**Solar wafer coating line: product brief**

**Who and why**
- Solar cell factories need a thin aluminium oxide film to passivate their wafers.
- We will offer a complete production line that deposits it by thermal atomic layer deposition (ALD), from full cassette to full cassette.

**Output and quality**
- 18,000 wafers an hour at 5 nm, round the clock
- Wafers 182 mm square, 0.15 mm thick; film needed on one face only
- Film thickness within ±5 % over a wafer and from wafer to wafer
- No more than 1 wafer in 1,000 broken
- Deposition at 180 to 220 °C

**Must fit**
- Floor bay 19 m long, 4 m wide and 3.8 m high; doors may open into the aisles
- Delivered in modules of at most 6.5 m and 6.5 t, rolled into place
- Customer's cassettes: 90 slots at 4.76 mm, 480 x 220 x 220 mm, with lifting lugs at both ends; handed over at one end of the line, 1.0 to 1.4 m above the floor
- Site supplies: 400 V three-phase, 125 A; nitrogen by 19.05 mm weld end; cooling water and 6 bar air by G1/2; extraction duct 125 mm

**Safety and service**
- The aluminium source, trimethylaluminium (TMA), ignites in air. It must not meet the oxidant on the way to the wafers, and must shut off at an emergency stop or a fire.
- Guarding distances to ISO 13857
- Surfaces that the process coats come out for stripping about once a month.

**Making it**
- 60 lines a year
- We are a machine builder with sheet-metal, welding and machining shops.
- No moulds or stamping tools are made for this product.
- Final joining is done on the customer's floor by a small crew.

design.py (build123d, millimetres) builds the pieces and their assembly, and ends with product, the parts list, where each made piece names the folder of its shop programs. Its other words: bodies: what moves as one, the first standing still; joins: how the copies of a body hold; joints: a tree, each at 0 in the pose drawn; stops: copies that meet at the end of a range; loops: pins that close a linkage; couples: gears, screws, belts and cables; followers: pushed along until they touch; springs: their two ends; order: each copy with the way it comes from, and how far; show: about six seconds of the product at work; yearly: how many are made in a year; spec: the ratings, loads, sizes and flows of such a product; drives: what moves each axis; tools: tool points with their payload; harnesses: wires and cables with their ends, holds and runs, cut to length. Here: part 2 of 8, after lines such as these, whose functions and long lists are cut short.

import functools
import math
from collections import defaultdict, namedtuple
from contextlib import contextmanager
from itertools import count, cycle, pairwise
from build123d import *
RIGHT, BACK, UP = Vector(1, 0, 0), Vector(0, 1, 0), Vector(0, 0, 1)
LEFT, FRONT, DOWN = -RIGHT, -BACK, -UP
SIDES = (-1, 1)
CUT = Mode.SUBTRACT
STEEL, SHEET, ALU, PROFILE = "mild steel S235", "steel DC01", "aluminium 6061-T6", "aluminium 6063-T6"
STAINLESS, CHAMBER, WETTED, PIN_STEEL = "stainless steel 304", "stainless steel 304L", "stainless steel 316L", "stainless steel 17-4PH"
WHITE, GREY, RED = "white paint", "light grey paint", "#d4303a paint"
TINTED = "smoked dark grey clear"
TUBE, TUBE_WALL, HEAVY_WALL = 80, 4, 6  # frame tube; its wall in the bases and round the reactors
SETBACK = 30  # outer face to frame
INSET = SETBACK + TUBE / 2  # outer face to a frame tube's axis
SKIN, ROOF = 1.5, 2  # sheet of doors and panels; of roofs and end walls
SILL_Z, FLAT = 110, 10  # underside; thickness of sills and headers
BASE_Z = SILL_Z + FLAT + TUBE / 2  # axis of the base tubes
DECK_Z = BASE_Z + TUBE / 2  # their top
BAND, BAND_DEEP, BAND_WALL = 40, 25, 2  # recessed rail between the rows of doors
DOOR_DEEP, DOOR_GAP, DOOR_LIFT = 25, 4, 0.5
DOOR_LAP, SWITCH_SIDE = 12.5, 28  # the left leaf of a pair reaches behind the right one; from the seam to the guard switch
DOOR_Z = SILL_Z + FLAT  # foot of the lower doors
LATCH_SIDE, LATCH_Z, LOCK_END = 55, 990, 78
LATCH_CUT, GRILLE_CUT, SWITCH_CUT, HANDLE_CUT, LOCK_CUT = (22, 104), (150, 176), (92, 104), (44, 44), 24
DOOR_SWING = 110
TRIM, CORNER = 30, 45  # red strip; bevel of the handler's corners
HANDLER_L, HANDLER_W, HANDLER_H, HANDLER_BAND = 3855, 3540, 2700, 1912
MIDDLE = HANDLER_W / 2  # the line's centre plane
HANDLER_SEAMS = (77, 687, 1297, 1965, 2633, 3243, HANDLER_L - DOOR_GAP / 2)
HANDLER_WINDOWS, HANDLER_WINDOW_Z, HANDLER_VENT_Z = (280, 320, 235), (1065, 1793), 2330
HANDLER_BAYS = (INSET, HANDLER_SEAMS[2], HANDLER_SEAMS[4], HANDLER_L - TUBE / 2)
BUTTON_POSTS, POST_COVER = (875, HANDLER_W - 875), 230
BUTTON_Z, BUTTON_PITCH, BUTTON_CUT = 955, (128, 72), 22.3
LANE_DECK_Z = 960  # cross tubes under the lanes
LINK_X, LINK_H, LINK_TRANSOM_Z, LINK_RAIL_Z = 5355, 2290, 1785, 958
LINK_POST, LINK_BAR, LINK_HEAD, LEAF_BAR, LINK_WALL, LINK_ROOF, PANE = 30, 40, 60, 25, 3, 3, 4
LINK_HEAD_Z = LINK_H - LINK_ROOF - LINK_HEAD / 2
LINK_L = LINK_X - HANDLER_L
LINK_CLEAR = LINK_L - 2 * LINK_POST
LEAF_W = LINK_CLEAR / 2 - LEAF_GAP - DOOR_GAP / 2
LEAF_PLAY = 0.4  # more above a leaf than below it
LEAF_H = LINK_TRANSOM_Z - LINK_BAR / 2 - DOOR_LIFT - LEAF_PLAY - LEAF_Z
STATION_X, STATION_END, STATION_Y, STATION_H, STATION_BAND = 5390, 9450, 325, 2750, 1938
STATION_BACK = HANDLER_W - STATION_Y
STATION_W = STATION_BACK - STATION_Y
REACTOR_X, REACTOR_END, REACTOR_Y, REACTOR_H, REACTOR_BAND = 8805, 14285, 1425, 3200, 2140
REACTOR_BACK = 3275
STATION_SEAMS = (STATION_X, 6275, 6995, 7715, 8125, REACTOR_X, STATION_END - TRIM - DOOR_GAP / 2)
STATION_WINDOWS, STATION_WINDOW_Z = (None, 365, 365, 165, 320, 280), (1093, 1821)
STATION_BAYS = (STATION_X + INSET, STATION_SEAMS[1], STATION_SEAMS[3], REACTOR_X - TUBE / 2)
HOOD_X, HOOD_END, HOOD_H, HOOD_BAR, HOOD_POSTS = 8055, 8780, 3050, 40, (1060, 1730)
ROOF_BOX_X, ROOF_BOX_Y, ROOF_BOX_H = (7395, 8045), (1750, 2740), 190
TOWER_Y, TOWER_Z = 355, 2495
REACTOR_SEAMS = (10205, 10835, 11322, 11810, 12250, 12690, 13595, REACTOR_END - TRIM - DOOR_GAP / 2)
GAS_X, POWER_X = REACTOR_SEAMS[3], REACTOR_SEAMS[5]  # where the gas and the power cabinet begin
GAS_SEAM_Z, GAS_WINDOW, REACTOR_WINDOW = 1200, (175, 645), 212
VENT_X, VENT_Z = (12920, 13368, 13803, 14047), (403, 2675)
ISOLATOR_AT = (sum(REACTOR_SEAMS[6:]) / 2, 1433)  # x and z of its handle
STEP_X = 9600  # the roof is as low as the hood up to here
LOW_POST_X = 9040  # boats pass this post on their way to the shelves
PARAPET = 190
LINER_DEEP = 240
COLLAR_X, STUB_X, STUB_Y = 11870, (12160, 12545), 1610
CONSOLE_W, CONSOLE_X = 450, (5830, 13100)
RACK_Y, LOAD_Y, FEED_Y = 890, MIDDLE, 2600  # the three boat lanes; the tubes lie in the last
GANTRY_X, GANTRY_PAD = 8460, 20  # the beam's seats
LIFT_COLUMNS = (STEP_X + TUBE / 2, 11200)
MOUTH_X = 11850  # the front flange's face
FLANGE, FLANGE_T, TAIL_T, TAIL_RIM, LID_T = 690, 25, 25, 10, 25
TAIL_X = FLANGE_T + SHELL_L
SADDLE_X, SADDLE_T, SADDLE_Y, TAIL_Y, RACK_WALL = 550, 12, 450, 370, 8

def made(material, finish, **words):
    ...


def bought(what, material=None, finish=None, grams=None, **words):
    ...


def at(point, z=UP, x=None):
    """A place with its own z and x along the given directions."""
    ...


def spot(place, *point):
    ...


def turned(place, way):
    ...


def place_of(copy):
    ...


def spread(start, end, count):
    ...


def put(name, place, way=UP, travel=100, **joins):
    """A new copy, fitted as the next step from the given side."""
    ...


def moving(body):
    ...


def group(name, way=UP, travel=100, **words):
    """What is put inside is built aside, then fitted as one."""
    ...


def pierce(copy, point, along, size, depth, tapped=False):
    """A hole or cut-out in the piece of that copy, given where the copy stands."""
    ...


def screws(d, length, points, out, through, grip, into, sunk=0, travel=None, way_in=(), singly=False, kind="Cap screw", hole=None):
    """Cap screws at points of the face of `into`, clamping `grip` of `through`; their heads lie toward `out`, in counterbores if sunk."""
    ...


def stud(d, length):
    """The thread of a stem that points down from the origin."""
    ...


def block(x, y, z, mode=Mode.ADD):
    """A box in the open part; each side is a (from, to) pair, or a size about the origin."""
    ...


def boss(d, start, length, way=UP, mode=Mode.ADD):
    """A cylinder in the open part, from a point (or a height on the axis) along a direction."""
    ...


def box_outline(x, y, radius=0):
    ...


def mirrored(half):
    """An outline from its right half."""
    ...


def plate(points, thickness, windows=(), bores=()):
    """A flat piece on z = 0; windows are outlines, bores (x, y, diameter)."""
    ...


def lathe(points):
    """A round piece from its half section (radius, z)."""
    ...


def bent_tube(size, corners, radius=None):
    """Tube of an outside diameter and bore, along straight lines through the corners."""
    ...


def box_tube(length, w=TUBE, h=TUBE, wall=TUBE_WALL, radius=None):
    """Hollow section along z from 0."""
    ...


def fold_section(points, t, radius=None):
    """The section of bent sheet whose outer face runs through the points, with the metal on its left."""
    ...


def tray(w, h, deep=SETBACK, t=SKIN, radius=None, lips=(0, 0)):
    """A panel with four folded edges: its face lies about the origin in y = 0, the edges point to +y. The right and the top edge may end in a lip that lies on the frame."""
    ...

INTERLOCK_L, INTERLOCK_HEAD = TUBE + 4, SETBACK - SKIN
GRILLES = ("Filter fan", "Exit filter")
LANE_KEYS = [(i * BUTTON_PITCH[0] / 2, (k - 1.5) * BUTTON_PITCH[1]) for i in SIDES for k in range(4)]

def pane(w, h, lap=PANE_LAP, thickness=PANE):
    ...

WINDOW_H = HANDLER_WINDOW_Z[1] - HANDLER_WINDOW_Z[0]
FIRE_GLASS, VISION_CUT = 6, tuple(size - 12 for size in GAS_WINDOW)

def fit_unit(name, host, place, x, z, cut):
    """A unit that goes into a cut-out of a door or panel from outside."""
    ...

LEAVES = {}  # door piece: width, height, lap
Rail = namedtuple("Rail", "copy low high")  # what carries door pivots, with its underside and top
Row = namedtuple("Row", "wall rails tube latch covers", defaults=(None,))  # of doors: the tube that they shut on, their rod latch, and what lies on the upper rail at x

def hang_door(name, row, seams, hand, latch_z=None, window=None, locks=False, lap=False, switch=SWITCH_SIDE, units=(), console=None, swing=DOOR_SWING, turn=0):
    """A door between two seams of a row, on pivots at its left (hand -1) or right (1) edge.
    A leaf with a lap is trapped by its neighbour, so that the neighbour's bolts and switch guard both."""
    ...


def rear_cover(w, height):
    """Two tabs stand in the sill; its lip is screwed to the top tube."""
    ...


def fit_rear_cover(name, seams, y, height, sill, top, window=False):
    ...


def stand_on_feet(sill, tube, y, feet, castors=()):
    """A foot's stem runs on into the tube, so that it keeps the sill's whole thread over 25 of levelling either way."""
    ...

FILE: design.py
def sill_bar(length):
    """The flat under a base tube: it is tapped for feet and castors, and carries the lower pivots."""
    return plate(box_outline((0, length), (0, 100)), FLAT)


def header_bar(length):
    return plate(box_outline((0, length), (0, SETBACK)), FLAT)


def band_rail(length):
    return box_tube(length, BAND_DEEP, BAND, BAND_WALL)


def fit_sill(name, wall, x, base):
    return Rail(put(name, wall * Pos(x, 0, SILL_Z), DOWN, weld=base), SILL_Z, DOOR_Z)


def fit_band(name, wall, x, z, posts):
    return Rail(put(name, wall * at((x, SETBACK - BAND_DEEP / 2, z + BAND / 2), RIGHT), turned(wall, FRONT), weld=posts), z, z + BAND)


def fit_header(name, wall, x, height, top):
    return Rail(put(name, wall * Pos(x, 0, height - ROOF - FLAT), turned(wall, FRONT), weld=top), height - ROOF - FLAT, height - ROOF)


def floor_pan(ribs, span):
    """Hangs under the cross tubes and catches broken wafers and leaks; air leaves past its rims."""
    half = span / 2 - 100
    with BuildPart() as part:
        extrude(Plane.YZ * fold_section(mirrored([(-half, 30), (-half, 0)]), ROOF, 2 * ROOF), amount=ribs[-1] - ribs[0])
        with Locations([(x - ribs[0], side * half) for x in ribs for side in SIDES]):
            block(TUBE + DOOR_GAP, 20, (0, TUBE), CUT)
    return part.part


def fit_pan(name, tubes, y):
    put(f"{name} pan", Pos(place_of(tubes[0]).position.X, y, BASE_Z - TUBE / 2 - ROOF), DOWN, 50, weld=tubes)


def top_z(height):
    """The axis of a cabinet's top tubes."""
    return height - ROOF - TUBE / 2


def post_length(height):
    return height - ROOF - TUBE - DECK_Z


def facing(out, x, y, z):
    """The place of a tray whose face looks toward `out`."""
    return at((x, y, z), UP, UP.cross(out))


# ======== Handler cabinet
HANDLER_FRONT = HANDLER_L - HANDLER_SEAMS[0]
HANDLER_SPAN = HANDLER_W - 2 * (SETBACK + TUBE)
HANDLER_UPPER = (HANDLER_BAND + BAND, HANDLER_H - ROOF)  # foot and head of the fixed upper panels
END_SEAMS = (CORNER + TRIM, BUTTON_POSTS[0], MIDDLE, BUTTON_POSTS[1], HANDLER_W - CORNER - TRIM)
HANDLER_WALLS = (Pos(0, 0, 0), Pos(HANDLER_SEAMS[0] + HANDLER_SEAMS[-1], HANDLER_W, 0) * Rot(0, 0, 180))


@made(STEEL, WHITE)
def make_handler_long_tube():
    return box_tube(HANDLER_L - SETBACK, wall=HEAVY_WALL)


@made(STEEL, WHITE)
def make_handler_cross_tube():
    return box_tube(HANDLER_SPAN)


@made(STEEL, WHITE)
def make_handler_lintel():  # carries the cassette traverse and the link's roof
    return box_tube(HANDLER_SPAN, wall=HEAVY_WALL)


@made(STEEL, WHITE)
def make_handler_post():
    return box_tube(post_length(HANDLER_H))


@made(STEEL, WHITE)
def make_entry_post():
    return box_tube(HANDLER_BAND - DECK_Z)


@made(STEEL, WHITE)
def make_handler_sill():
    return sill_bar(HANDLER_FRONT)


@made(STEEL, WHITE)
def make_foot_pad():
    return plate(box_outline(60, 180), FLAT)


@made(STEEL, GREY)
def make_handler_band():
    return band_rail(HANDLER_FRONT)


@made(STEEL, WHITE)
def make_handler_header():
    return header_bar(HANDLER_FRONT)


@made(SHEET, WHITE)
def make_entry_panel_outer():
    return tray(END_SEAMS[1] - END_SEAMS[0] - DOOR_GAP, HANDLER_UPPER[1] - HANDLER_UPPER[0])


@made(SHEET, WHITE)
def make_entry_panel_inner():
    return tray(END_SEAMS[2] - END_SEAMS[1] - DOOR_GAP, HANDLER_UPPER[1] - HANDLER_UPPER[0])


POST_COVER_Z = (DOOR_Z + 14, HANDLER_UPPER[0] - DOOR_GAP)


@made(SHEET, WHITE)
def make_button_post_cover():
    return tray(POST_COVER, POST_COVER_Z[1] - POST_COVER_Z[0])


@made(SHEET, WHITE)
def make_middle_post_cover():
    return tray(POST_COVER, POST_COVER_Z[1] - POST_COVER_Z[0])


@made(SHEET, WHITE)
def make_handler_rear_panel():
    return tray(HANDLER_SEAMS[3] - HANDLER_SEAMS[0] - DOOR_GAP, HANDLER_UPPER[1] - HANDLER_UPPER[0])


@made(SHEET, WHITE)
def make_handler_gable():  # closes the end above the link
    return plate(box_outline((0, MIDDLE - SETBACK), (LINK_H + 2, HANDLER_H)), ROOF)


@made(SHEET, WHITE)
def make_handler_roof_entry():
    return plate([(CORNER, 0), (HANDLER_BAYS[1], 0), (HANDLER_BAYS[1], HANDLER_W), (CORNER, HANDLER_W), (0, HANDLER_W - CORNER), (0, CORNER)], ROOF)


@made(SHEET, WHITE)
def make_handler_roof():
    return plate(box_outline((0, HANDLER_L - HANDLER_BAYS[1]), (0, HANDLER_W)), ROOF)


CORNER_SECTION = ([(CORNER, 0), (CORNER, SETBACK), (SETBACK, SETBACK), (SETBACK, CORNER), (0, CORNER)], [(42, 7), (42, 27), (27, 27), (27, 42), (7, 42)])


@made(PROFILE, WHITE)
def make_corner_profile():
    return plate(CORNER_SECTION[0], HANDLER_H - ROOF - SILL_Z, CORNER_SECTION[1:])


def trim_strip(height):
    return box_tube(height - ROOF - SILL_Z, TRIM, TRIM, 2, 0)


@made(PROFILE, RED)
def make_handler_trim():
    return trim_strip(HANDLER_H)


def erect_handler():
    """The welded cabinet on its feet. Gives what other parts are fastened to."""
    lines, inner = (INSET, HANDLER_W - INSET), SETBACK + TUBE
    bases = [put("Handler long tube", at((SETBACK, lines[0], BASE_Z), RIGHT))]
    floor = [put("Handler cross tube", at((x, inner, BASE_Z), BACK), weld=bases) for x in HANDLER_BAYS]
    bases.append(put("Handler long tube", at((SETBACK, lines[1], BASE_Z), RIGHT, FRONT), weld=floor))
    fit_tray("Handler", floor)
    posts = [[put("Handler post", Pos(x, y, DECK_Z), weld=base) for x in HANDLER_BAYS] for y, base in zip(lines, bases)]
    pairs = list(zip(*posts))
    entry = [put("Entry post", Pos(INSET, y, DECK_Z), weld=floor[0]) for y in END_SEAMS[1:4]]
    head = put("Handler cross tube", at((INSET, inner, HANDLER_BAND + TUBE / 2), BACK), LEFT, weld=[*pairs[0], *entry])
    decks = [put("Handler cross tube", at((HANDLER_BAYS[k], inner, LANE_DECK_Z), BACK), RIGHT, weld=pairs[k]) for k in (2, 3)]
    fit_lane_guards(decks[0], pairs[2])
    lintel = put("Handler lintel", at((HANDLER_BAYS[3], inner, LINK_HEAD_Z), BACK), RIGHT, weld=pairs[3])
    tops = [put("Handler long tube", at((SETBACK, y, top_z(HANDLER_H)), RIGHT, inward), weld=row) for y, inward, row in zip(lines, (BACK, FRONT), posts)]
    joists = [put("Handler cross tube", at((x, inner, top_z(HANDLER_H)), BACK), weld=tops) for x in HANDLER_BAYS]
    sills = [fit_sill("Handler sill", wall, HANDLER_SEAMS[0], base) for wall, base in zip(HANDLER_WALLS, bases)]
    bands = [fit_band("Handler band", wall, HANDLER_SEAMS[0], HANDLER_BAND, row[1:]) for wall, row in zip(HANDLER_WALLS, posts)]
    pad = put("Foot pad", Pos(HANDLER_BAYS[0], MIDDLE, SILL_Z), DOWN, weld=floor[0])
    roofs = [put("Handler roof entry", Pos(0, 0, HANDLER_H - ROOF), weld=joists[:2]),
             put("Handler roof", Pos(HANDLER_BAYS[1], 0, HANDLER_H - ROOF), weld=joists[1:])]
    header = fit_header("Handler header", HANDLER_WALLS[0], HANDLER_SEAMS[0], HANDLER_H, roofs)
    for k, (y0, y1) in enumerate(pairwise(END_SEAMS)):
        put("Entry panel inner" if k in (1, 2) else "Entry panel outer", facing(LEFT, 0, (y0 + y1) / 2, sum(HANDLER_UPPER) / 2), LEFT, weld=[head, roofs[0]])
    panels = [put("Handler rear panel", facing(BACK, sum(ends) / 2, HANDLER_W, sum(HANDLER_UPPER) / 2), BACK, weld=bands[1].copy) for ends in pairwise(HANDLER_SEAMS[::3])]
    for y in (SETBACK, MIDDLE):
        put("Handler gable", at((HANDLER_L, y, 0), RIGHT), RIGHT, weld=joists[3])
    put("Middle post cover", facing(LEFT, 0, MIDDLE, sum(POST_COVER_Z) / 2), LEFT, weld=[head, floor[0]])
    for y in BUTTON_POSTS:
        with group(f"button post at {y}", LEFT):
            cover = put("Button post cover", facing(LEFT, 0, y, sum(POST_COVER_Z) / 2), weld=[head, floor[0]])
            for across, up in LANE_KEYS:
                pierce(cover, (0, y + across, BUTTON_Z + up), RIGHT, BUTTON_CUT, SKIN)
            put("Lane buttons", at((SKIN, y, BUTTON_Z), LEFT), RIGHT, clamp=cover)
    for corner, out, post in ((Pos(0, 0, SILL_Z), FRONT, posts[0][0]), (Pos(0, HANDLER_W, SILL_Z) * Rot(0, 0, -90), BACK, posts[1][0])):
        put("Corner profile", corner, out + LEFT, glue=post)
        put("Handler trim", corner * Pos(CORNER + TRIM / 2, TRIM / 2), turned(corner, FRONT), glue=post)
        put("Handler trim", corner * Pos(TRIM / 2, CORNER + TRIM / 2), turned(corner, LEFT), glue=post)
    for wall, sill, base, y, castors in zip(HANDLER_WALLS, sills, bases, lines, ((250, 1400, 2735, 3690), (250, 3690))):
        stand_on_feet(sill.copy, base, y, *([spot(wall, x, 0, 0).X for x in row] for row in ((115, *HANDLER_BAYS[1:]), castors)))
    for side in SIDES:
        stand_on_feet(pad, floor[0], MIDDLE + side * 50, HANDLER_BAYS[:1])
    return dict(bases=bases, tops=tops, posts=posts, floor=floor, entry=entry, decks=decks, lintel=lintel, sills=sills, bands=bands, header=header,
                roofs=[Rail(roof, HANDLER_H - ROOF, HANDLER_H) for roof in roofs], panels=[Rail(panel, HANDLER_UPPER[0], HANDLER_UPPER[0] + SKIN) for panel in panels])


def hang_handler_doors(cabinet):
    covers = (None, lambda x: cabinet["panels"][x > HANDLER_SEAMS[3]])
    for wall, base, sill, band, cover in zip(HANDLER_WALLS, cabinet["bases"], cabinet["sills"], cabinet["bands"], covers):
        for k, seams in enumerate(pairwise(HANDLER_SEAMS)):
            pair = k // 2 if wall is HANDLER_WALLS[0] else 2 - k // 2
            hang_door(f"Handler door {2 * pair + k % 2 + 1}", Row(wall, (sill, band), base, "Handler", cover), seams, SIDES[k % 2], LATCH_Z,
                      (HANDLER_WINDOWS[pair], WINDOW_H, sum(HANDLER_WINDOW_Z) / 2), lap=k % 2 == 0)
    upper = Row(HANDLER_WALLS[0], (cabinet["bands"][0], cabinet["header"]), cabinet["tops"][0], "Short", lambda x: cabinet["roofs"][x > HANDLER_BAYS[1]])
    for k, seams in enumerate(pairwise(HANDLER_SEAMS)):
        hang_door(f"Handler vent door {k % 4 + 1}", upper, seams, SIDES[k % 2], locks=k % 2, lap=k % 2 == 0, switch=None, units=[(GRILLES[k % 2], None, HANDLER_VENT_Z, GRILLE_CUT)])


# ======== Boat station cabinet; its last bay is an annex in front of the reactor cabinet
STATION_FRAME_X = STATION_X + SETBACK
STATION_FRONT = STATION_SEAMS[-1] - STATION_X
STATION_SPAN = STATION_W - 2 * (SETBACK + TUBE)
STATION_GABLE_W = (STATION_W - 2 * SETBACK) / 3
STATION_REAR_SEAMS = spread(STATION_X + 14, REACTOR_X - 14, 4)
HOOD_W = HOOD_END - HOOD_X
HOOD_RISE = HOOD_H - ROOF - STATION_H


@made(STEEL, WHITE)
def make_station_front_tube():
    return box_tube(STATION_END - STATION_FRAME_X, wall=HEAVY_WALL)


@made(STEEL, WHITE)
def make_station_rear_tube():
    return box_tube(REACTOR_X - STATION_FRAME_X, wall=HEAVY_WALL)


@made(STEEL, WHITE)
def make_station_cross_tube():
    return box_tube(STATION_SPAN)


@made(STEEL, WHITE)
def make_station_end_tube():  # the robots' pedestals are tied to it
    return box_tube(STATION_SPAN, wall=HEAVY_WALL)


@made(STEEL, WHITE)
def make_station_post():
    return box_tube(post_length(STATION_H))


@made(STEEL, WHITE)
def make_annex_tube():
    return box_tube(REACTOR_Y - DOOR_GAP - STATION_Y - SETBACK - TUBE)


@made(STEEL, WHITE)
def make_station_sill():
    return sill_bar(STATION_FRONT)


@made(STEEL, WHITE)
def make_station_rear_sill():
    return sill_bar(REACTOR_X - STATION_X)


@made(STEEL, GREY)
def make_station_band():
    return band_rail(STATION_FRONT)


@made(STEEL, WHITE)
def make_station_header():
    return header_bar(STATION_FRONT)


@made(SHEET, WHITE)
def make_station_gable():
    return tray(STATION_GABLE_W - DOOR_GAP, STATION_H - ROOF - LINK_H - 2, t=ROOF)


@made(SHEET, WHITE)
def make_station_rear_panel():
    return rear_cover(STATION_REAR_SEAMS[1] - STATION_REAR_SEAMS[0] - DOOR_GAP, STATION_H)


@made(SHEET, GREY)
def make_station_pan():
    return floor_pan(STATION_BAYS, STATION_SPAN)


@made(SHEET, WHITE)
def make_annex_wall():
    return plate(box_outline((SETBACK, REACTOR_Y - DOOR_GAP - STATION_Y), (DOOR_Z, STATION_H)), ROOF)


@made(SHEET, WHITE)
def make_station_roof():
    """Open under the hood for the gantry, and under the roof housing for clean air."""
    edge = REACTOR_Y - DOOR_GAP
    air = box_outline((ROOF_BOX_X[0] + 60, ROOF_BOX_X[1] - 60), (ROOF_BOX_Y[0] + 80, ROOF_BOX_Y[1] - 80), 10)
    well = box_outline((HOOD_X + HOOD_BAR, HOOD_END - HOOD_BAR), (STATION_Y + HOOD_BAR, STATION_BACK - HOOD_BAR), 4)
    return plate([(STATION_X, STATION_Y), (STATION_END, STATION_Y), (STATION_END, edge), (REACTOR_X, edge), (REACTOR_X, STATION_BACK), (STATION_X, STATION_BACK)], ROOF, [air, well])


@made(PROFILE, RED)
def make_station_trim():
    return trim_strip(STATION_H)


@made(SHEET, WHITE)
def make_roof_housing():
    with BuildPart() as part:
        add(tray(ROOF_BOX_X[1] - ROOF_BOX_X[0], ROOF_BOX_Y[1] - ROOF_BOX_Y[0], ROOF_BOX_H))
        with BuildSketch(Plane.XZ):  # air inlet
            with GridLocations(170, 40, 3, 14):
                SlotOverall(150, 10)
        extrude(amount=-SKIN, mode=CUT)
    return part.part


def hood_bar(length):
    return box_tube(length, HOOD_BAR, HOOD_BAR, 2)


@made(STEEL, GREY)
def make_hood_post():
    return hood_bar(HOOD_RISE - 2 * HOOD_BAR)


@made(STEEL, GREY)
def make_hood_side_bar():
    return hood_bar(STATION_W)


@made(STEEL, GREY)
def make_hood_end_bar():
    return hood_bar(HOOD_W - 2 * HOOD_BAR)


@made(SHEET, GREY)
def make_hood_lid():
    return plate(box_outline((0, HOOD_W), (0, STATION_W)), ROOF)


@made(STEEL, GREY)
def make_hood_cable_duct():
    return box_tube(STATION_W, 60, 50, 2)


@made("PC", TINTED)
def make_hood_end_pane():
    return pane(HOOD_W - 2 * HOOD_BAR - 4, HOOD_RISE - 2 * HOOD_BAR, 0)


@made("PC", TINTED)
def make_hood_side_pane():
    return pane(HOOD_POSTS[1] - STATION_Y - HOOD_BAR, HOOD_RISE - 4, 0)


@made("PC", "clear")
def make_hood_rear_pane():
    return pane(STATION_BACK - HOOD_POSTS[1] - HOOD_BAR - 4, HOOD_RISE - 4, 0)


TOWER_LENS, TOWER_LAMP_Z = 36, 313


@bought("light tower 55 mm, 3 segments, wall bracket, LED 24 V 3 W", "aluminium and PC", "light grey plastic", 520)
def make_signal_tower():
    with BuildPart() as part:
        block((7, 11), (-11, 30), (0, 125))
        block(22, 22, (25, 100))
        boss(18, 100, 175)
        boss(55, 270, TOWER_LAMP_Z - 270)
        boss(50, TOWER_LAMP_Z, 3 * TOWER_LENS)
        for k in range(3):  # lenses
            boss(55, TOWER_LAMP_Z + k * TOWER_LENS + 1, TOWER_LENS - 2)
        boss(55, TOWER_LAMP_Z + 3 * TOWER_LENS, 45)
    return part.part


def erect_station():
    front, rear, inner = STATION_Y + INSET, STATION_BACK - INSET, STATION_Y + SETBACK + TUBE
    wall, annex_x, top = Pos(0, STATION_Y, 0), STATION_END - TUBE / 2, top_z(STATION_H)
    base = put("Station front tube", at((STATION_FRAME_X, front, BASE_Z), RIGHT))
    floor = [put(f"Station {kind}", at((x, inner, BASE_Z), BACK), weld=base) for x, kind in zip(STATION_BAYS, ("end tube", *["cross tube"] * 3))]
    fit_pan("Station", floor, MIDDLE)
    rear_base = put("Station rear tube", at((STATION_FRAME_X, rear, BASE_Z), RIGHT), weld=floor)
    annex = [put("Annex tube", at((annex_x, inner, BASE_Z), BACK), weld=base)]
    posts = [put("Station post", Pos(x, front, DECK_Z), weld=base) for x in (*STATION_BAYS, annex_x)]
    rear_posts = [put("Station post", Pos(x, rear, DECK_Z), weld=rear_base) for x in STATION_BAYS]
    annex.append(put("Station post", Pos(annex_x, REACTOR_Y - DOOR_GAP - TUBE / 2, DECK_Z), weld=annex[0]))
    lintel = put("Station end tube", at((STATION_BAYS[0], inner, LINK_HEAD_Z), BACK), LEFT, weld=[posts[0], rear_posts[0]])
    tops = [put("Station front tube", at((STATION_FRAME_X, front, top), RIGHT), weld=posts),
            put("Station rear tube", at((STATION_FRAME_X, rear, top), RIGHT), weld=rear_posts)]
    joists = [put("Station cross tube", at((x, inner, top), BACK), weld=tops) for x in STATION_BAYS]
    annex.append(put("Annex tube", at((annex_x, inner, top), BACK), weld=[tops[0], annex[1]]))
    roof = put("Station roof", Pos(0, 0, STATION_H - ROOF), weld=[*tops, *joists])
    rails = (fit_sill("Station sill", wall, STATION_X, base), fit_band("Station band", wall, STATION_X, STATION_BAND, posts),
             fit_header("Station header", wall, STATION_X, STATION_H, roof))
    rear_sill = fit_sill("Station rear sill", Pos(REACTOR_X, STATION_BACK, 0) * Rot(0, 0, 180), 0, rear_base)
    put("Annex wall", at((STATION_END, STATION_Y, 0), RIGHT), RIGHT, weld=annex)
    gables = [put("Station gable", facing(LEFT, STATION_X, MIDDLE + k * STATION_GABLE_W, (LINK_H + STATION_H) / 2), LEFT, weld=roof) for k in (-1, 0, 1)]
    air = Vector(sum(ROOF_BOX_X) / 2, sum(ROOF_BOX_Y) / 2, STATION_H)
    put("Fan filter unit", Pos(air), rests=roof)
    put("Roof housing", at(air + UP * ROOF_BOX_H, BACK), UP, ROOF_BOX_H, rests=roof)
    put("Station trim", Pos(STATION_END - TRIM / 2, STATION_Y + TRIM / 2, SILL_Z), FRONT, glue=posts[4])
    stand_on_feet(rails[0].copy, base, front, (5440, 6260, 7560, 7890, 8765, 9390), (5520, 6345, 7645, 7760, 8640, 9280))
    stand_on_feet(rear_sill.copy, rear_base, rear, spread(STATION_BAYS[0], STATION_BAYS[-1], 3), (5560, 7600, 8640))
    return dict(base=base, tops=tops, posts=posts, rear_posts=rear_posts, floor=floor, lintel=lintel, roof=roof, rails=rails, rear_sill=rear_sill, gable=gables[0])


def fit_signal_tower(gable):
    foot = Pos(STATION_X - 11, TOWER_Y, TOWER_Z)
    tower = put("Signal tower", foot, LEFT)
    screws(4, 8, [spot(foot, 11, 21, z) for z in (15, 110)], LEFT, tower, 4, gable)


def erect_hood(roof):
    """The glazed hood over the gantry."""
    sides, ends = (HOOD_X + HOOD_BAR / 2, HOOD_END - HOOD_BAR / 2), (STATION_Y + HOOD_BAR / 2, STATION_BACK - HOOD_BAR / 2)
    top, middle = STATION_H + HOOD_RISE - HOOD_BAR / 2, STATION_H + HOOD_RISE / 2
    kerbs = [put("Hood side bar", at((x, STATION_Y, STATION_H + HOOD_BAR / 2), BACK), weld=roof) for x in sides]
    posts = [[put("Hood post", Pos(x, y, STATION_H + HOOD_BAR), weld=kerb) for y in places] for x, places, kerb in zip(sides, ((*ends, *HOOD_POSTS), ends), kerbs)]
    bars = [put("Hood side bar", at((x, STATION_Y, top), BACK), weld=row) for x, row in zip(sides, posts)]
    frames = [(put("Hood end bar", at((HOOD_X + HOOD_BAR, y, STATION_H + HOOD_BAR / 2), RIGHT), out, weld=[*kerbs, roof]),
               put("Hood end bar", at((HOOD_X + HOOD_BAR, y, top), RIGHT), weld=bars)) for y, out in zip(ends, (FRONT, BACK))]
    lid = put("Hood lid", Pos(HOOD_X, STATION_Y, HOOD_H - ROOF), weld=bars)
    put("Hood cable duct", at((GANTRY_X - 20, STATION_Y, HOOD_H + 25), BACK), weld=lid)
    for y, out, frame in zip(ends, (FRONT, BACK), frames):
        put("Hood end pane", at((HOOD_X + HOOD_W / 2, y, middle), out), out, glue=frame)
    near, far = (STATION_Y + HOOD_BAR + HOOD_POSTS[1]) / 2, (HOOD_POSTS[1] + STATION_BACK - HOOD_BAR) / 2
    put("Hood side pane", at((HOOD_X, near, middle), LEFT), UP, HOOD_RISE, glue=bars[0])
    put("Hood side pane", at((HOOD_END, near, middle), RIGHT), RIGHT, glue=bars[1])
    put("Hood rear pane", at((HOOD_X, far, middle), LEFT), UP, HOOD_RISE, glue=bars[0])


def hang_station_doors(cabinet):
    wall, hands = Pos(0, STATION_Y, 0), (-1, -1, 1, -1, 1, 1)
    for seams in pairwise(STATION_REAR_SEAMS):
        fit_rear_cover("Station rear panel", seams, STATION_BACK, STATION_H, cabinet["rear_sill"], cabinet["tops"][1], window=True)
    lower = Row(wall, cabinet["rails"][:2], cabinet["base"], "Station")
    upper = Row(wall, cabinet["rails"][1:], cabinet["tops"][0], "Station upper", lambda x: Rail(cabinet["roof"], STATION_H - ROOF, STATION_H))
    for k, (seams, hand, window) in enumerate(zip(pairwise(STATION_SEAMS), hands, STATION_WINDOWS), 1):
        guard = dict(lap=k in (2, 4), switch=90 if k == 1 else SWITCH_SIDE)  # the first seam lies on a post
        hang_door(f"Station door {k}", lower, seams, hand, LATCH_Z, window and (window, WINDOW_H, sum(STATION_WINDOW_Z) / 2), **guard,
                  units=[("Release unit", None, LATCH_Z - 8, SWITCH_CUT)] * (k == 6), console=CONSOLE_X[0] * (k == 1), swing=60 if k == 1 else DOOR_SWING)
        hang_door(f"Station upper door {k}", upper, seams, hand, locks=k != 2, **guard, swing=95 if k == 1 else DOOR_SWING)


# ======== Reactor cabinet: loading bay, then the tubes behind the gas and power cabinets
REACTOR_L, REACTOR_W = REACTOR_END - REACTOR_X, REACTOR_BACK - REACTOR_Y
REACTOR_SPAN = REACTOR_W - 2 * (SETBACK + TUBE)
REACTOR_FRONT = REACTOR_SEAMS[-1] - REACTOR_X
SERVICE_L, SERVICE_SWITCH = REACTOR_SEAMS[-1] - GAS_X, 150  # the doors behind the tubes; from their seam to the switch of each
RACK_POSTS = ((MOUTH_X + SADDLE_X + SADDLE_T + TUBE / 2, SADDLE_Y), (MOUTH_X + TAIL_X + TAIL_T + TUBE / 2, TAIL_Y))  # x, and y from the tubes' axis
REACTOR_RIBS = (*LIFT_COLUMNS, RACK_POSTS[0][0], RACK_POSTS[1][0], REACTOR_END - TUBE / 2)
LINER_Z = (DECK_Z + 4, REACTOR_H - ROOF - TUBE - 4)
LINER_X = (GAS_X - 20, POWER_X, REACTOR_END - 60)
REACTOR_WALLS = (Pos(0, REACTOR_Y, 0), Pos(REACTOR_SEAMS[-1], REACTOR_BACK, 0) * Rot(0, 0, 180))
GAS_STRIP, GAS_TUBE_Z = FLAT + ROOF, GAS_SEAM_Z + 20


@made(STEEL, WHITE)
def make_reactor_base_tube():
    return box_tube(REACTOR_L, wall=HEAVY_WALL)


@made(STEEL, WHITE)
def make_reactor_top_tube():
    return box_tube(REACTOR_END - STEP_X, wall=HEAVY_WALL)


@made(STEEL, WHITE)
def make_reactor_cross_tube():
    return box_tube(REACTOR_SPAN, wall=HEAVY_WALL)


@made(STEEL, WHITE)
def make_reactor_coupling_tube():
    return box_tube(REACTOR_SPAN, wall=RACK_WALL)


@made(STEEL, WHITE)
def make_reactor_post():
    return box_tube(post_length(REACTOR_H), wall=HEAVY_WALL)


@made(STEEL, WHITE)
def make_rack_post():
    return box_tube(post_length(REACTOR_H), wall=RACK_WALL)


@made(STEEL, WHITE)
def make_lift_column():
    return box_tube(post_length(REACTOR_H), wall=RACK_WALL)


@made(STEEL, WHITE)
def make_low_bay_post():
    return box_tube(post_length(HOOD_H))


@made(STEEL, WHITE)
def make_low_bay_tube():
    return box_tube(STEP_X - REACTOR_X)


@made(STEEL, WHITE)
def make_gas_cabinet_tube():
    return box_tube(POWER_X - GAS_X - TUBE)


@made(STEEL, WHITE)
def make_gas_door_strip():
    return plate(box_outline((2, POWER_X - GAS_X - 2), (0, SETBACK)), GAS_STRIP)


@made(STEEL, WHITE)
def make_reactor_sill():
    return sill_bar(REACTOR_FRONT)


@made(STEEL, WHITE)
def make_reactor_rear_sill():
    return sill_bar(REACTOR_FRONT)


@made(STEEL, GREY)
def make_reactor_band():
    return band_rail(REACTOR_FRONT)


@made(STEEL, GREY)
def make_service_band():
    return band_rail(SERVICE_L)


@made(STEEL, WHITE)
def make_reactor_header():
    return header_bar(REACTOR_SEAMS[-1] - REACTOR_SEAMS[0])


@made(STEEL, WHITE)
def make_service_header():
    return header_bar(SERVICE_L)


@made(SHEET, WHITE)
def make_reactor_upper_panel():
    return tray(REACTOR_SEAMS[0] - REACTOR_X - DOOR_GAP, REACTOR_H - REACTOR_BAND - BAND - ROOF)


@made(SHEET, WHITE)
def make_reactor_lower_panel():
    return tray(REACTOR_SEAMS[0] - STATION_SEAMS[-1] - DOOR_GAP, REACTOR_BAND - DOOR_Z)


@made(SHEET, WHITE)
def make_low_bay_panel():
    return tray(STEP_X - REACTOR_X - DOOR_GAP, HOOD_H - ROOF - DOOR_Z, t=ROOF)


@made(SHEET, WHITE)
def make_loading_bay_panel():
    return rear_cover((GAS_X - STEP_X) / 2 - DOOR_GAP, REACTOR_H)


@made(SHEET, WHITE)
def make_low_bay_roof():
    """Its far edge is folded up to close the step in the roof."""
    with BuildPart() as part:
        section = fold_section([(HOOD_END - STEP_X, 0), (0, 0), (0, REACTOR_H - HOOD_H)], ROOF)
        extrude(Plane.XZ * section, amount=REACTOR_W - SETBACK, dir=BACK)
    return part.part


@made(SHEET, GREY)
def make_reactor_pan():
    return floor_pan(REACTOR_RIBS[:4], REACTOR_SPAN)


@made(SHEET, WHITE)
def make_parapet():
    return tray(STEP_X - REACTOR_X - 2 * DOOR_GAP, PARAPET - SETBACK, REACTOR_H - HOOD_H)


@made(SHEET, WHITE)
def make_reactor_roof():
    return plate(box_outline((0, REACTOR_END - STEP_X), (0, REACTOR_W)), ROOF)


@made(SHEET, WHITE)
def make_reactor_end_wall():
    return plate(box_outline((SETBACK, REACTOR_W - SETBACK), (DOOR_Z, REACTOR_H)), ROOF)


@made(SHEET, GREY)
def make_gas_cabinet_liner():
    return tray(LINER_X[1] - LINER_X[0] - 10, LINER_Z[1] - LINER_Z[0], LINER_DEEP, ROOF)


@made(SHEET, GREY)
def make_power_cabinet_liner():
    return tray(LINER_X[2] - LINER_X[1] - 10, LINER_Z[1] - LINER_Z[0], LINER_DEEP, ROOF)


STUB_SUNK = REACTOR_H - LINER_Z[1]  # the stubs reach down to the gas cabinet
COLLAR, STUB, STUB_SOCKET, STUB_WALL, STUB_NECK = 125, 60, 90, 3, STUB_SUNK + 78


def roof_flange(d):
    """The outside of a stub, up to the rim by which it stands on the roof."""
    return [(d / 2, 0), (d / 2, STUB_SUNK), (d / 2 + 15, STUB_SUNK), (d / 2 + 15, STUB_SUNK + STUB_WALL), (d / 2, STUB_SUNK + STUB_WALL)]


@made(STAINLESS, "stainless")
def make_extraction_collar():
    return lathe([(COLLAR / 2 - 2, 0), *roof_flange(COLLAR), (COLLAR / 2, STUB_SUNK + 80), (COLLAR / 2 - 2, STUB_SUNK + 80)])


@made(STAINLESS, "stainless")
def make_exhaust_stub():
    top, floor, bore, socket = STUB_NECK + 90, STUB_NECK + STUB_WALL, STUB / 2 - STUB_WALL, STUB_SOCKET / 2 - STUB_WALL
    return lathe([(bore, 0), *roof_flange(STUB), (STUB / 2, STUB_NECK), (STUB_SOCKET / 2, STUB_NECK), (STUB_SOCKET / 2, top), (socket, top), (socket, floor), (bore, floor)])

def erect_reactor_cabinet():
    front, rear, inner = REACTOR_Y + INSET, REACTOR_BACK - INSET, REACTOR_Y + SETBACK + TUBE
    first, last, top, (wall, back) = REACTOR_X + TUBE / 2, REACTOR_END - TUBE / 2, top_z(REACTOR_H), REACTOR_WALLS
    bases = [put("Reactor base tube", at((REACTOR_X, front, BASE_Z), RIGHT))]
    coupling = put("Reactor coupling tube", at((first, inner, BASE_Z), BACK), weld=bases)
    floor = [put("Reactor cross tube", at((x, inner, BASE_Z), BACK), weld=bases) for x in REACTOR_RIBS]
    fit_pan("Reactor", floor[:4], (front + rear) / 2)
    bases.append(put("Reactor base tube", at((REACTOR_X, rear, BASE_Z), RIGHT), weld=[coupling, *floor]))
    names = (["Low bay post", *["Reactor post"] * 5], ["Low bay post", "Lift column", "Lift column", "Reactor post", "Reactor post"])
    lines = ((LOW_POST_X, LIFT_COLUMNS[0], REACTOR_SEAMS[1], GAS_X, POWER_X, last), (first, *LIFT_COLUMNS, GAS_X, last))
    posts = [[put(name, Pos(x, y, DECK_Z), weld=base) for name, x in zip(row, line)] for row, line, y, base in zip(names, lines, (front, rear), bases)]
    rack = [[put("Rack post", Pos(x, FEED_Y + side * y, DECK_Z), weld=tube) for side in SIDES] for (x, y), tube in zip(RACK_POSTS, floor[2:])]
    low = [put("Low bay tube", at((REACTOR_X, y, top_z(HOOD_H)), RIGHT), LEFT, weld=row[:2]) for y, row in zip((front, rear), posts)]
    put("Reactor cross tube", at((first, inner, top_z(HOOD_H)), BACK), weld=low)
    tops = [put("Reactor top tube", at((STEP_X, y, top), RIGHT, inward), weld=row[1:]) for y, inward, row in zip((front, rear), (BACK, FRONT), posts)]
    joists = [put("Reactor cross tube", at((x, inner, top), BACK), weld=tops + under) for x, under in zip(REACTOR_RIBS, ([], [], *rack, []))]
    gas_tube = put("Gas cabinet tube", at((GAS_X + TUBE / 2, front, GAS_TUBE_Z), RIGHT), FRONT, weld=posts[0][3:5])
    strip = Rail(put("Gas door strip", wall * Pos(GAS_X, 0, GAS_SEAM_Z - GAS_STRIP / 2), FRONT, weld=gas_tube), *(GAS_SEAM_Z + side * GAS_STRIP / 2 for side in SIDES))
    liners = [put(name, facing(BACK, sum(ends) / 2, inner + LINER_DEEP, sum(LINER_Z) / 2), BACK, weld=posts[0][k:k + 2])
              for name, ends, k in zip(("Gas cabinet liner", "Power cabinet liner"), pairwise(LINER_X), (3, 4))]
    low_roof = put("Low bay roof", Pos(STEP_X, REACTOR_Y + SETBACK, HOOD_H - ROOF), LEFT, weld=[*low, joists[0]])
    put("Parapet", at(((REACTOR_X + STEP_X) / 2 - 2, REACTOR_Y + (SETBACK + PARAPET) / 2, REACTOR_H), BACK), weld=low_roof)
    roof = put("Reactor roof", Pos(STEP_X, REACTOR_Y, REACTOR_H - ROOF), weld=tops + joists)
    rails = (fit_sill("Reactor sill", wall, REACTOR_X, bases[0]), fit_band("Reactor band", wall, REACTOR_X, REACTOR_BAND, posts[0]),
             fit_header("Reactor header", wall, REACTOR_SEAMS[0], REACTOR_H, roof))
    rear_rails = (fit_sill("Reactor rear sill", back, 0, bases[1]), fit_band("Service band", back, 0, REACTOR_BAND, posts[1][3:]),
                  fit_header("Service header", back, 0, REACTOR_H, roof))
    put("Reactor upper panel", wall * Pos((REACTOR_X + REACTOR_SEAMS[0]) / 2, 0, (REACTOR_BAND + BAND + REACTOR_H - ROOF) / 2), FRONT, weld=[rails[1].copy, roof])
    put("Reactor lower panel", wall * Pos((STATION_SEAMS[-1] + REACTOR_SEAMS[0]) / 2, 0, (DOOR_Z + REACTOR_BAND) / 2), FRONT, weld=[rails[0].copy, rails[1].copy])
    put("Low bay panel", facing(BACK, (REACTOR_X + STEP_X) / 2, REACTOR_BACK, (DOOR_Z + HOOD_H - ROOF) / 2), BACK, weld=[rear_rails[0].copy, low_roof])
    for name, x, d in (("Extraction collar", COLLAR_X, COLLAR), *(("Exhaust stub", x, STUB) for x in STUB_X)):
        pierce(roof, (x, STUB_Y, REACTOR_H), DOWN, d, ROOF)
        pierce(liners[0], (x, STUB_Y, LINER_Z[1]), DOWN, d - 8, ROOF)
        put(name, Pos(x, STUB_Y, LINER_Z[1]), weld=roof)
    put("Reactor trim", Pos(REACTOR_END - TRIM / 2, REACTOR_Y + TRIM / 2, SILL_Z), FRONT, glue=posts[0][-1])
    put("Reactor trim", Pos(REACTOR_END - TRIM / 2, REACTOR_BACK - TRIM / 2, SILL_Z), BACK, glue=posts[1][-1])
    stand_on_feet(rails[0].copy, bases[0], front, (first, 10790, 11620, 11870, 12720, last - 25), (10885, 11705, 11975, 12600, 14075))
    stand_on_feet(rear_rails[0].copy, bases[1], rear, (*REACTOR_RIBS[:3], last - 25), (9000, 11050, 12000, 12700, 13400, 14075))
    return dict(bases=bases, tops=tops, posts=posts, floor=floor, joists=joists, rack=rack, coupling=coupling, gas_tube=gas_tube, strip=strip, rails=rails, rear_rails=rear_rails,
                roof=roof, liners=liners)


@made(PROFILE, RED)
def make_reactor_trim():
    return trim_strip(REACTOR_H)


def hang_reactor_doors(cabinet):
    (wall, back), seams, (sill, band, header) = REACTOR_WALLS, REACTOR_SEAMS, cabinet["rails"]
    bases, tops, rear_rails, strip = (cabinet[name] for name in ("bases", "tops", "rear_rails", "strip"))

    def roof(_):
        return Rail(cabinet["roof"], REACTOR_H - ROOF, REACTOR_H)
    for ends in pairwise(spread(STEP_X, GAS_X, 3)):
        fit_rear_cover("Loading bay panel", ends, REACTOR_BACK, REACTOR_H, rear_rails[0], tops[1])
    lower, upper = Row(wall, (sill, band), bases[0], "Reactor"), Row(wall, (band, header), tops[0], "Upper", roof)
    for k, (hand, window) in enumerate(((1, STATION_WINDOWS[4]), (-1, REACTOR_WINDOW), (1, REACTOR_WINDOW))):
        hang_door(f"Loading door {k + 1}", lower, seams[k:k + 2], hand, LATCH_Z, (window, WINDOW_H, sum(STATION_WINDOW_Z) / 2), lap=hand < 0,
                  units=[("Release unit", None, LATCH_Z - 8, SWITCH_CUT)] * (k == 1))
        hang_door(f"Loading upper door {k + 1}", upper, seams[k:k + 2], hand, locks=hand > 0, lap=hand < 0)
    for level, row in enumerate((Row(wall, (sill, strip), bases[0], "Low gas"), Row(wall, (strip, band), cabinet["gas_tube"], "Middle gas"), upper)):
        for k, hand in enumerate(SIDES):
            hang_door(f"Gas door {2 * level + k + 1}", row, seams[3 + k:5 + k], hand, locks=hand > 0, lap=hand < 0, units=[("Pane 175", None, (None, 1693, None)[level], VISION_CUT)])
    low, high = ([(grille, x, z, GRILLE_CUT) for x in VENT_X] for grille, z in zip(GRILLES, VENT_Z))
    hang_door("Power door 1", lower, seams[5:7], -1, LATCH_Z, lap=True, units=low[:2], console=CONSOLE_X[1])
    hang_door("Power door 2", lower, seams[6:8], 1, LATCH_Z, units=low[2:])
    with moving("power door 2"):
        fit_unit("Isolator handle", "Power door 2-1", wall, *ISOLATOR_AT, HANDLE_CUT)
    for k, (ends, hand, fans) in enumerate(zip(pairwise((seams[5], sum(seams[5:7]) / 2, *seams[6:])), (-1, 1, 1), (high[:1], high[1:2], high[2:])), 1):
        hang_door(f"Power upper door {k}", upper, ends, hand, locks=hand > 0, lap=hand < 0, switch=None, units=fans)
    for name, row in (("Service door", Row(back, rear_rails[:2], bases[1], "Service")), ("Service upper door", Row(back, rear_rails[1:], tops[1], "Upper", roof))):
        for k, hand in enumerate(SIDES):
            hang_door(name, row, (k * SERVICE_L / 2, (k + 1) * SERVICE_L / 2), hand, switch=SERVICE_SWITCH, turn=180 * k)


# ======== Door leaves
def door_leaf(name):
    w, h, lap = LEAVES[name]
    return tray(w, h, DOOR_DEEP, lips=(lap, 0))


@made(SHEET, WHITE)
def make_loading_door_1():
    return door_leaf("Loading door 1")


@made(SHEET, WHITE)
def make_loading_upper_door_1():
    return door_leaf("Loading upper door 1")


@made(SHEET, WHITE)
def make_loading_door_2():
    return door_leaf("Loading door 2")


@made(SHEET, WHITE)
def make_loading_upper_door_2():
    return door_leaf("Loading upper door 2")


@made(SHEET, WHITE)
def make_loading_door_3():
    return door_leaf("Loading door 3")


@made(SHEET, WHITE)
def make_loading_upper_door_3():
    return door_leaf("Loading upper door 3")


@made(SHEET, WHITE)
def make_gas_door_1():
    return door_leaf("Gas door 1")


@made(SHEET, WHITE)
def make_gas_door_2():
    return door_leaf("Gas door 2")


@made(SHEET, WHITE)
def make_gas_door_3():
    return door_leaf("Gas door 3")


@made(SHEET, WHITE)
def make_gas_door_4():
    return door_leaf("Gas door 4")


@made(SHEET, WHITE)
def make_gas_door_5():
    return door_leaf("Gas door 5")


@made(SHEET, WHITE)
def make_gas_door_6():
    return door_leaf("Gas door 6")


@made(SHEET, WHITE)
def make_power_door_1():
    return door_leaf("Power door 1")


@made(SHEET, WHITE)
def make_power_door_2():
    return door_leaf("Power door 2")


@made(SHEET, WHITE)
def make_power_upper_door_1():
    return door_leaf("Power upper door 1")


@made(SHEET, WHITE)
def make_power_upper_door_2():
    return door_leaf("Power upper door 2")


@made(SHEET, WHITE)
def make_power_upper_door_3():
    return door_leaf("Power upper door 3")


@made(SHEET, WHITE)
def make_service_door():
    return door_leaf("Service door")


@made(SHEET, WHITE)
def make_service_upper_door():
    return door_leaf("Service upper door")


@made(SHEET, WHITE)
def make_station_door_1():
    return door_leaf("Station door 1")


@made(SHEET, WHITE)
def make_station_upper_door_1():
    return door_leaf("Station upper door 1")


@made(SHEET, WHITE)
def make_station_door_2():
    return door_leaf("Station door 2")


@made(SHEET, WHITE)
def make_station_upper_door_2():
    return door_leaf("Station upper door 2")


@made(SHEET, WHITE)
def make_station_door_3():
    return door_leaf("Station door 3")


@made(SHEET, WHITE)
def make_station_upper_door_3():
    return door_leaf("Station upper door 3")


@made(SHEET, WHITE)
def make_station_door_4():
    return door_leaf("Station door 4")


@made(SHEET, WHITE)
def make_station_upper_door_4():
    return door_leaf("Station upper door 4")


@made(SHEET, WHITE)
def make_station_door_5():
    return door_leaf("Station door 5")


@made(SHEET, WHITE)
def make_station_upper_door_5():
    return door_leaf("Station upper door 5")


@made(SHEET, WHITE)
def make_station_door_6():
    return door_leaf("Station door 6")


@made(SHEET, WHITE)
def make_station_upper_door_6():
    return door_leaf("Station upper door 6")


@made(SHEET, WHITE)
def make_handler_door_1():
    return door_leaf("Handler door 1")


@made(SHEET, WHITE)
def make_handler_door_2():
    return door_leaf("Handler door 2")


@made(SHEET, WHITE)
def make_handler_door_3():
    return door_leaf("Handler door 3")


@made(SHEET, WHITE)
def make_handler_door_4():
    return door_leaf("Handler door 4")


@made(SHEET, WHITE)
def make_handler_door_5():
    return door_leaf("Handler door 5")


@made(SHEET, WHITE)
def make_handler_door_6():
    return door_leaf("Handler door 6")


@made(SHEET, WHITE)
def make_handler_vent_door_1():
    return door_leaf("Handler vent door 1")


@made(SHEET, WHITE)
def make_handler_vent_door_2():
    return door_leaf("Handler vent door 2")


@made(SHEET, WHITE)
def make_handler_vent_door_3():
    return door_leaf("Handler vent door 3")


@made(SHEET, WHITE)
def make_handler_vent_door_4():
    return door_leaf("Handler vent door 4")


# ======== Glazed link round the robots
LINK_POST_L = LINK_H - LINK_ROOF - LINK_HEAD - DOOR_Z - LINK_BAR
LINK_LIGHT_Z = (LINK_TRANSOM_Z + LINK_BAR / 2, LINK_HEAD_Z - LINK_HEAD / 2)
LINK_TIE = (STATION_Y + SETBACK + DOOR_GAP, STATION_BACK - SETBACK - DOOR_GAP)


def link_bar(length, w, h):
    return box_tube(length, w, h, LINK_WALL, 0)


@made(PROFILE, "aluminium")
def make_link_sill():
    return box_tube(LINK_L, LINK_BAR, LINK_BAR, 5, 0)


@made(PROFILE, "aluminium")
def make_link_post():
    return link_bar(LINK_POST_L, LINK_POST, LINK_BAR)


@made(PROFILE, "aluminium")
def make_link_transom():
    return link_bar(LINK_CLEAR, LINK_BAR, LINK_BAR)


@made(PROFILE, "aluminium")
def make_link_head():
    return link_bar(LINK_L, LINK_BAR, LINK_HEAD)


@made(PROFILE, "aluminium")
def make_link_long_tie():
    return link_bar(HANDLER_W - 2 * LINK_BAR, LINK_POST, LINK_HEAD)


@made(PROFILE, "aluminium")
def make_link_short_tie():
    return link_bar(LINK_TIE[1] - LINK_TIE[0], LINK_HEAD, LINK_HEAD)


@made("aluminium 5052-H32", GREY)
def make_link_roof():
    far, half = STATION_X - DOOR_GAP - HANDLER_L, MIDDLE - LINK_TIE[0]
    return plate(mirrored([(MIDDLE, DOOR_GAP), (MIDDLE, LINK_L), (half, LINK_L), (half, far)]), LINK_ROOF)


@made("PC", TINTED)
def make_link_top_pane():
    return pane(LINK_CLEAR - 4, LINK_LIGHT_Z[1] - LINK_LIGHT_Z[0], 0)


@made("PC", TINTED)
def make_link_rear_pane():  # it lies on posts, sill, transom and middle bar
    return pane(LINK_CLEAR, LEAF_H + LEAF_PLAY + 2 * DOOR_LIFT, 20)


RETURN_H, RETURN_RIM, RETURN_SCREW = LINK_POST_L - DOOR_GAP, 40, 650


@made("aluminium 5052-H32", "aluminium")
def make_link_return_frame():
    """Closes the step from the link's corner post to the station's, and backs the pane all round."""
    post, reach = STATION_Y + INSET, STATION_FRAME_X - LINK_X - LINK_ROOF
    window = (STATION_Y - 2 * RETURN_RIM, (RETURN_H - 3 * RETURN_RIM) / 2)
    with BuildPart() as part:
        extrude(fold_section([(reach, post + 17), (reach, post - 23), (0, post - 23), (0, 0)], LINK_ROOF), amount=RETURN_H / 2, both=True)
        with BuildSketch(Plane.YZ), Locations((STATION_Y / 2, 0)), GridLocations(0, window[1] + RETURN_RIM, 1, 2):
            RectangleRounded(*window, 10)
        extrude(amount=LINK_ROOF, mode=CUT)
    return part.part


@made("PC", TINTED)
def make_link_return_pane():
    return pane(STATION_Y, RETURN_H, 0)


LINK_ANGLE, LINK_ANGLE_L = (30, 35, 10), 60  # legs and wall
LINK_SWITCH_X, LINK_SWITCH_Y = 34, LINK_BAR + LINK_ANGLE[0] - LINK_ANGLE[2]  # from the seam; its seat


def link_angle():
    foot, leg, t = LINK_ANGLE
    return [(0, 0), (foot, 0), (foot, t), (t, t), (t, leg), (0, leg)]


@made(PROFILE, "aluminium")
def make_link_door_stop():
    """One carries the guard switch; the other, on the left leaf, reaches behind the right one."""
    return plate(link_angle(), LINK_ANGLE_L)


@bought("steel armature plate 30 x 30 for a guard switch, M6 stem", "steel", "zinc steel", 22, threads=stud(6, 8))
def make_door_striker():
    face = LINK_SWITCH_Y - INTERLOCK_HEAD - LEAF_BAR
    with BuildPart() as part:
        boss(6, 0, 8, DOWN)
        boss(12, 0, face)
        block(30, (-24, 6), (PANE + 0.2, face))
    return part.part


@made(PROFILE, "aluminium")
def make_leaf_rail():
    return link_bar(LEAF_W, LEAF_BAR, LEAF_BAR)


@made(PROFILE, "aluminium")
def make_leaf_stile():
    return link_bar(LEAF_H - 2 * LEAF_BAR, LEAF_BAR, LEAF_BAR)


@made(PROFILE, "aluminium")
def make_leaf_middle_rail():
    return link_bar(LEAF_W - 2 * LEAF_BAR, LEAF_BAR, 35)


@made("PC", TINTED)
def make_leaf_pane():
    return pane(LEAF_W - 2 * LEAF_BAR, LEAF_H - 2 * LEAF_BAR, 10)


HANDLE = ((10, 0), [(0, 0, -65), (0, -50, -65), (0, -50, 65), (0, 0, 65)], 30)  # rod, corners, radius


@made(PROFILE, "aluminium")
def make_leaf_handle():
    return bent_tube(*HANDLE)


@bought("fence foot M12, cast base 70", "aluminium", "aluminium", 380, threads=stud(12, 12))
def make_link_foot():
    return lathe([(0, -12), (6, -12), (6, 0), (16, 0), (20, DOOR_Z - 40), (35, DOOR_Z - 8), (35, DOOR_Z), (0, DOOR_Z)])
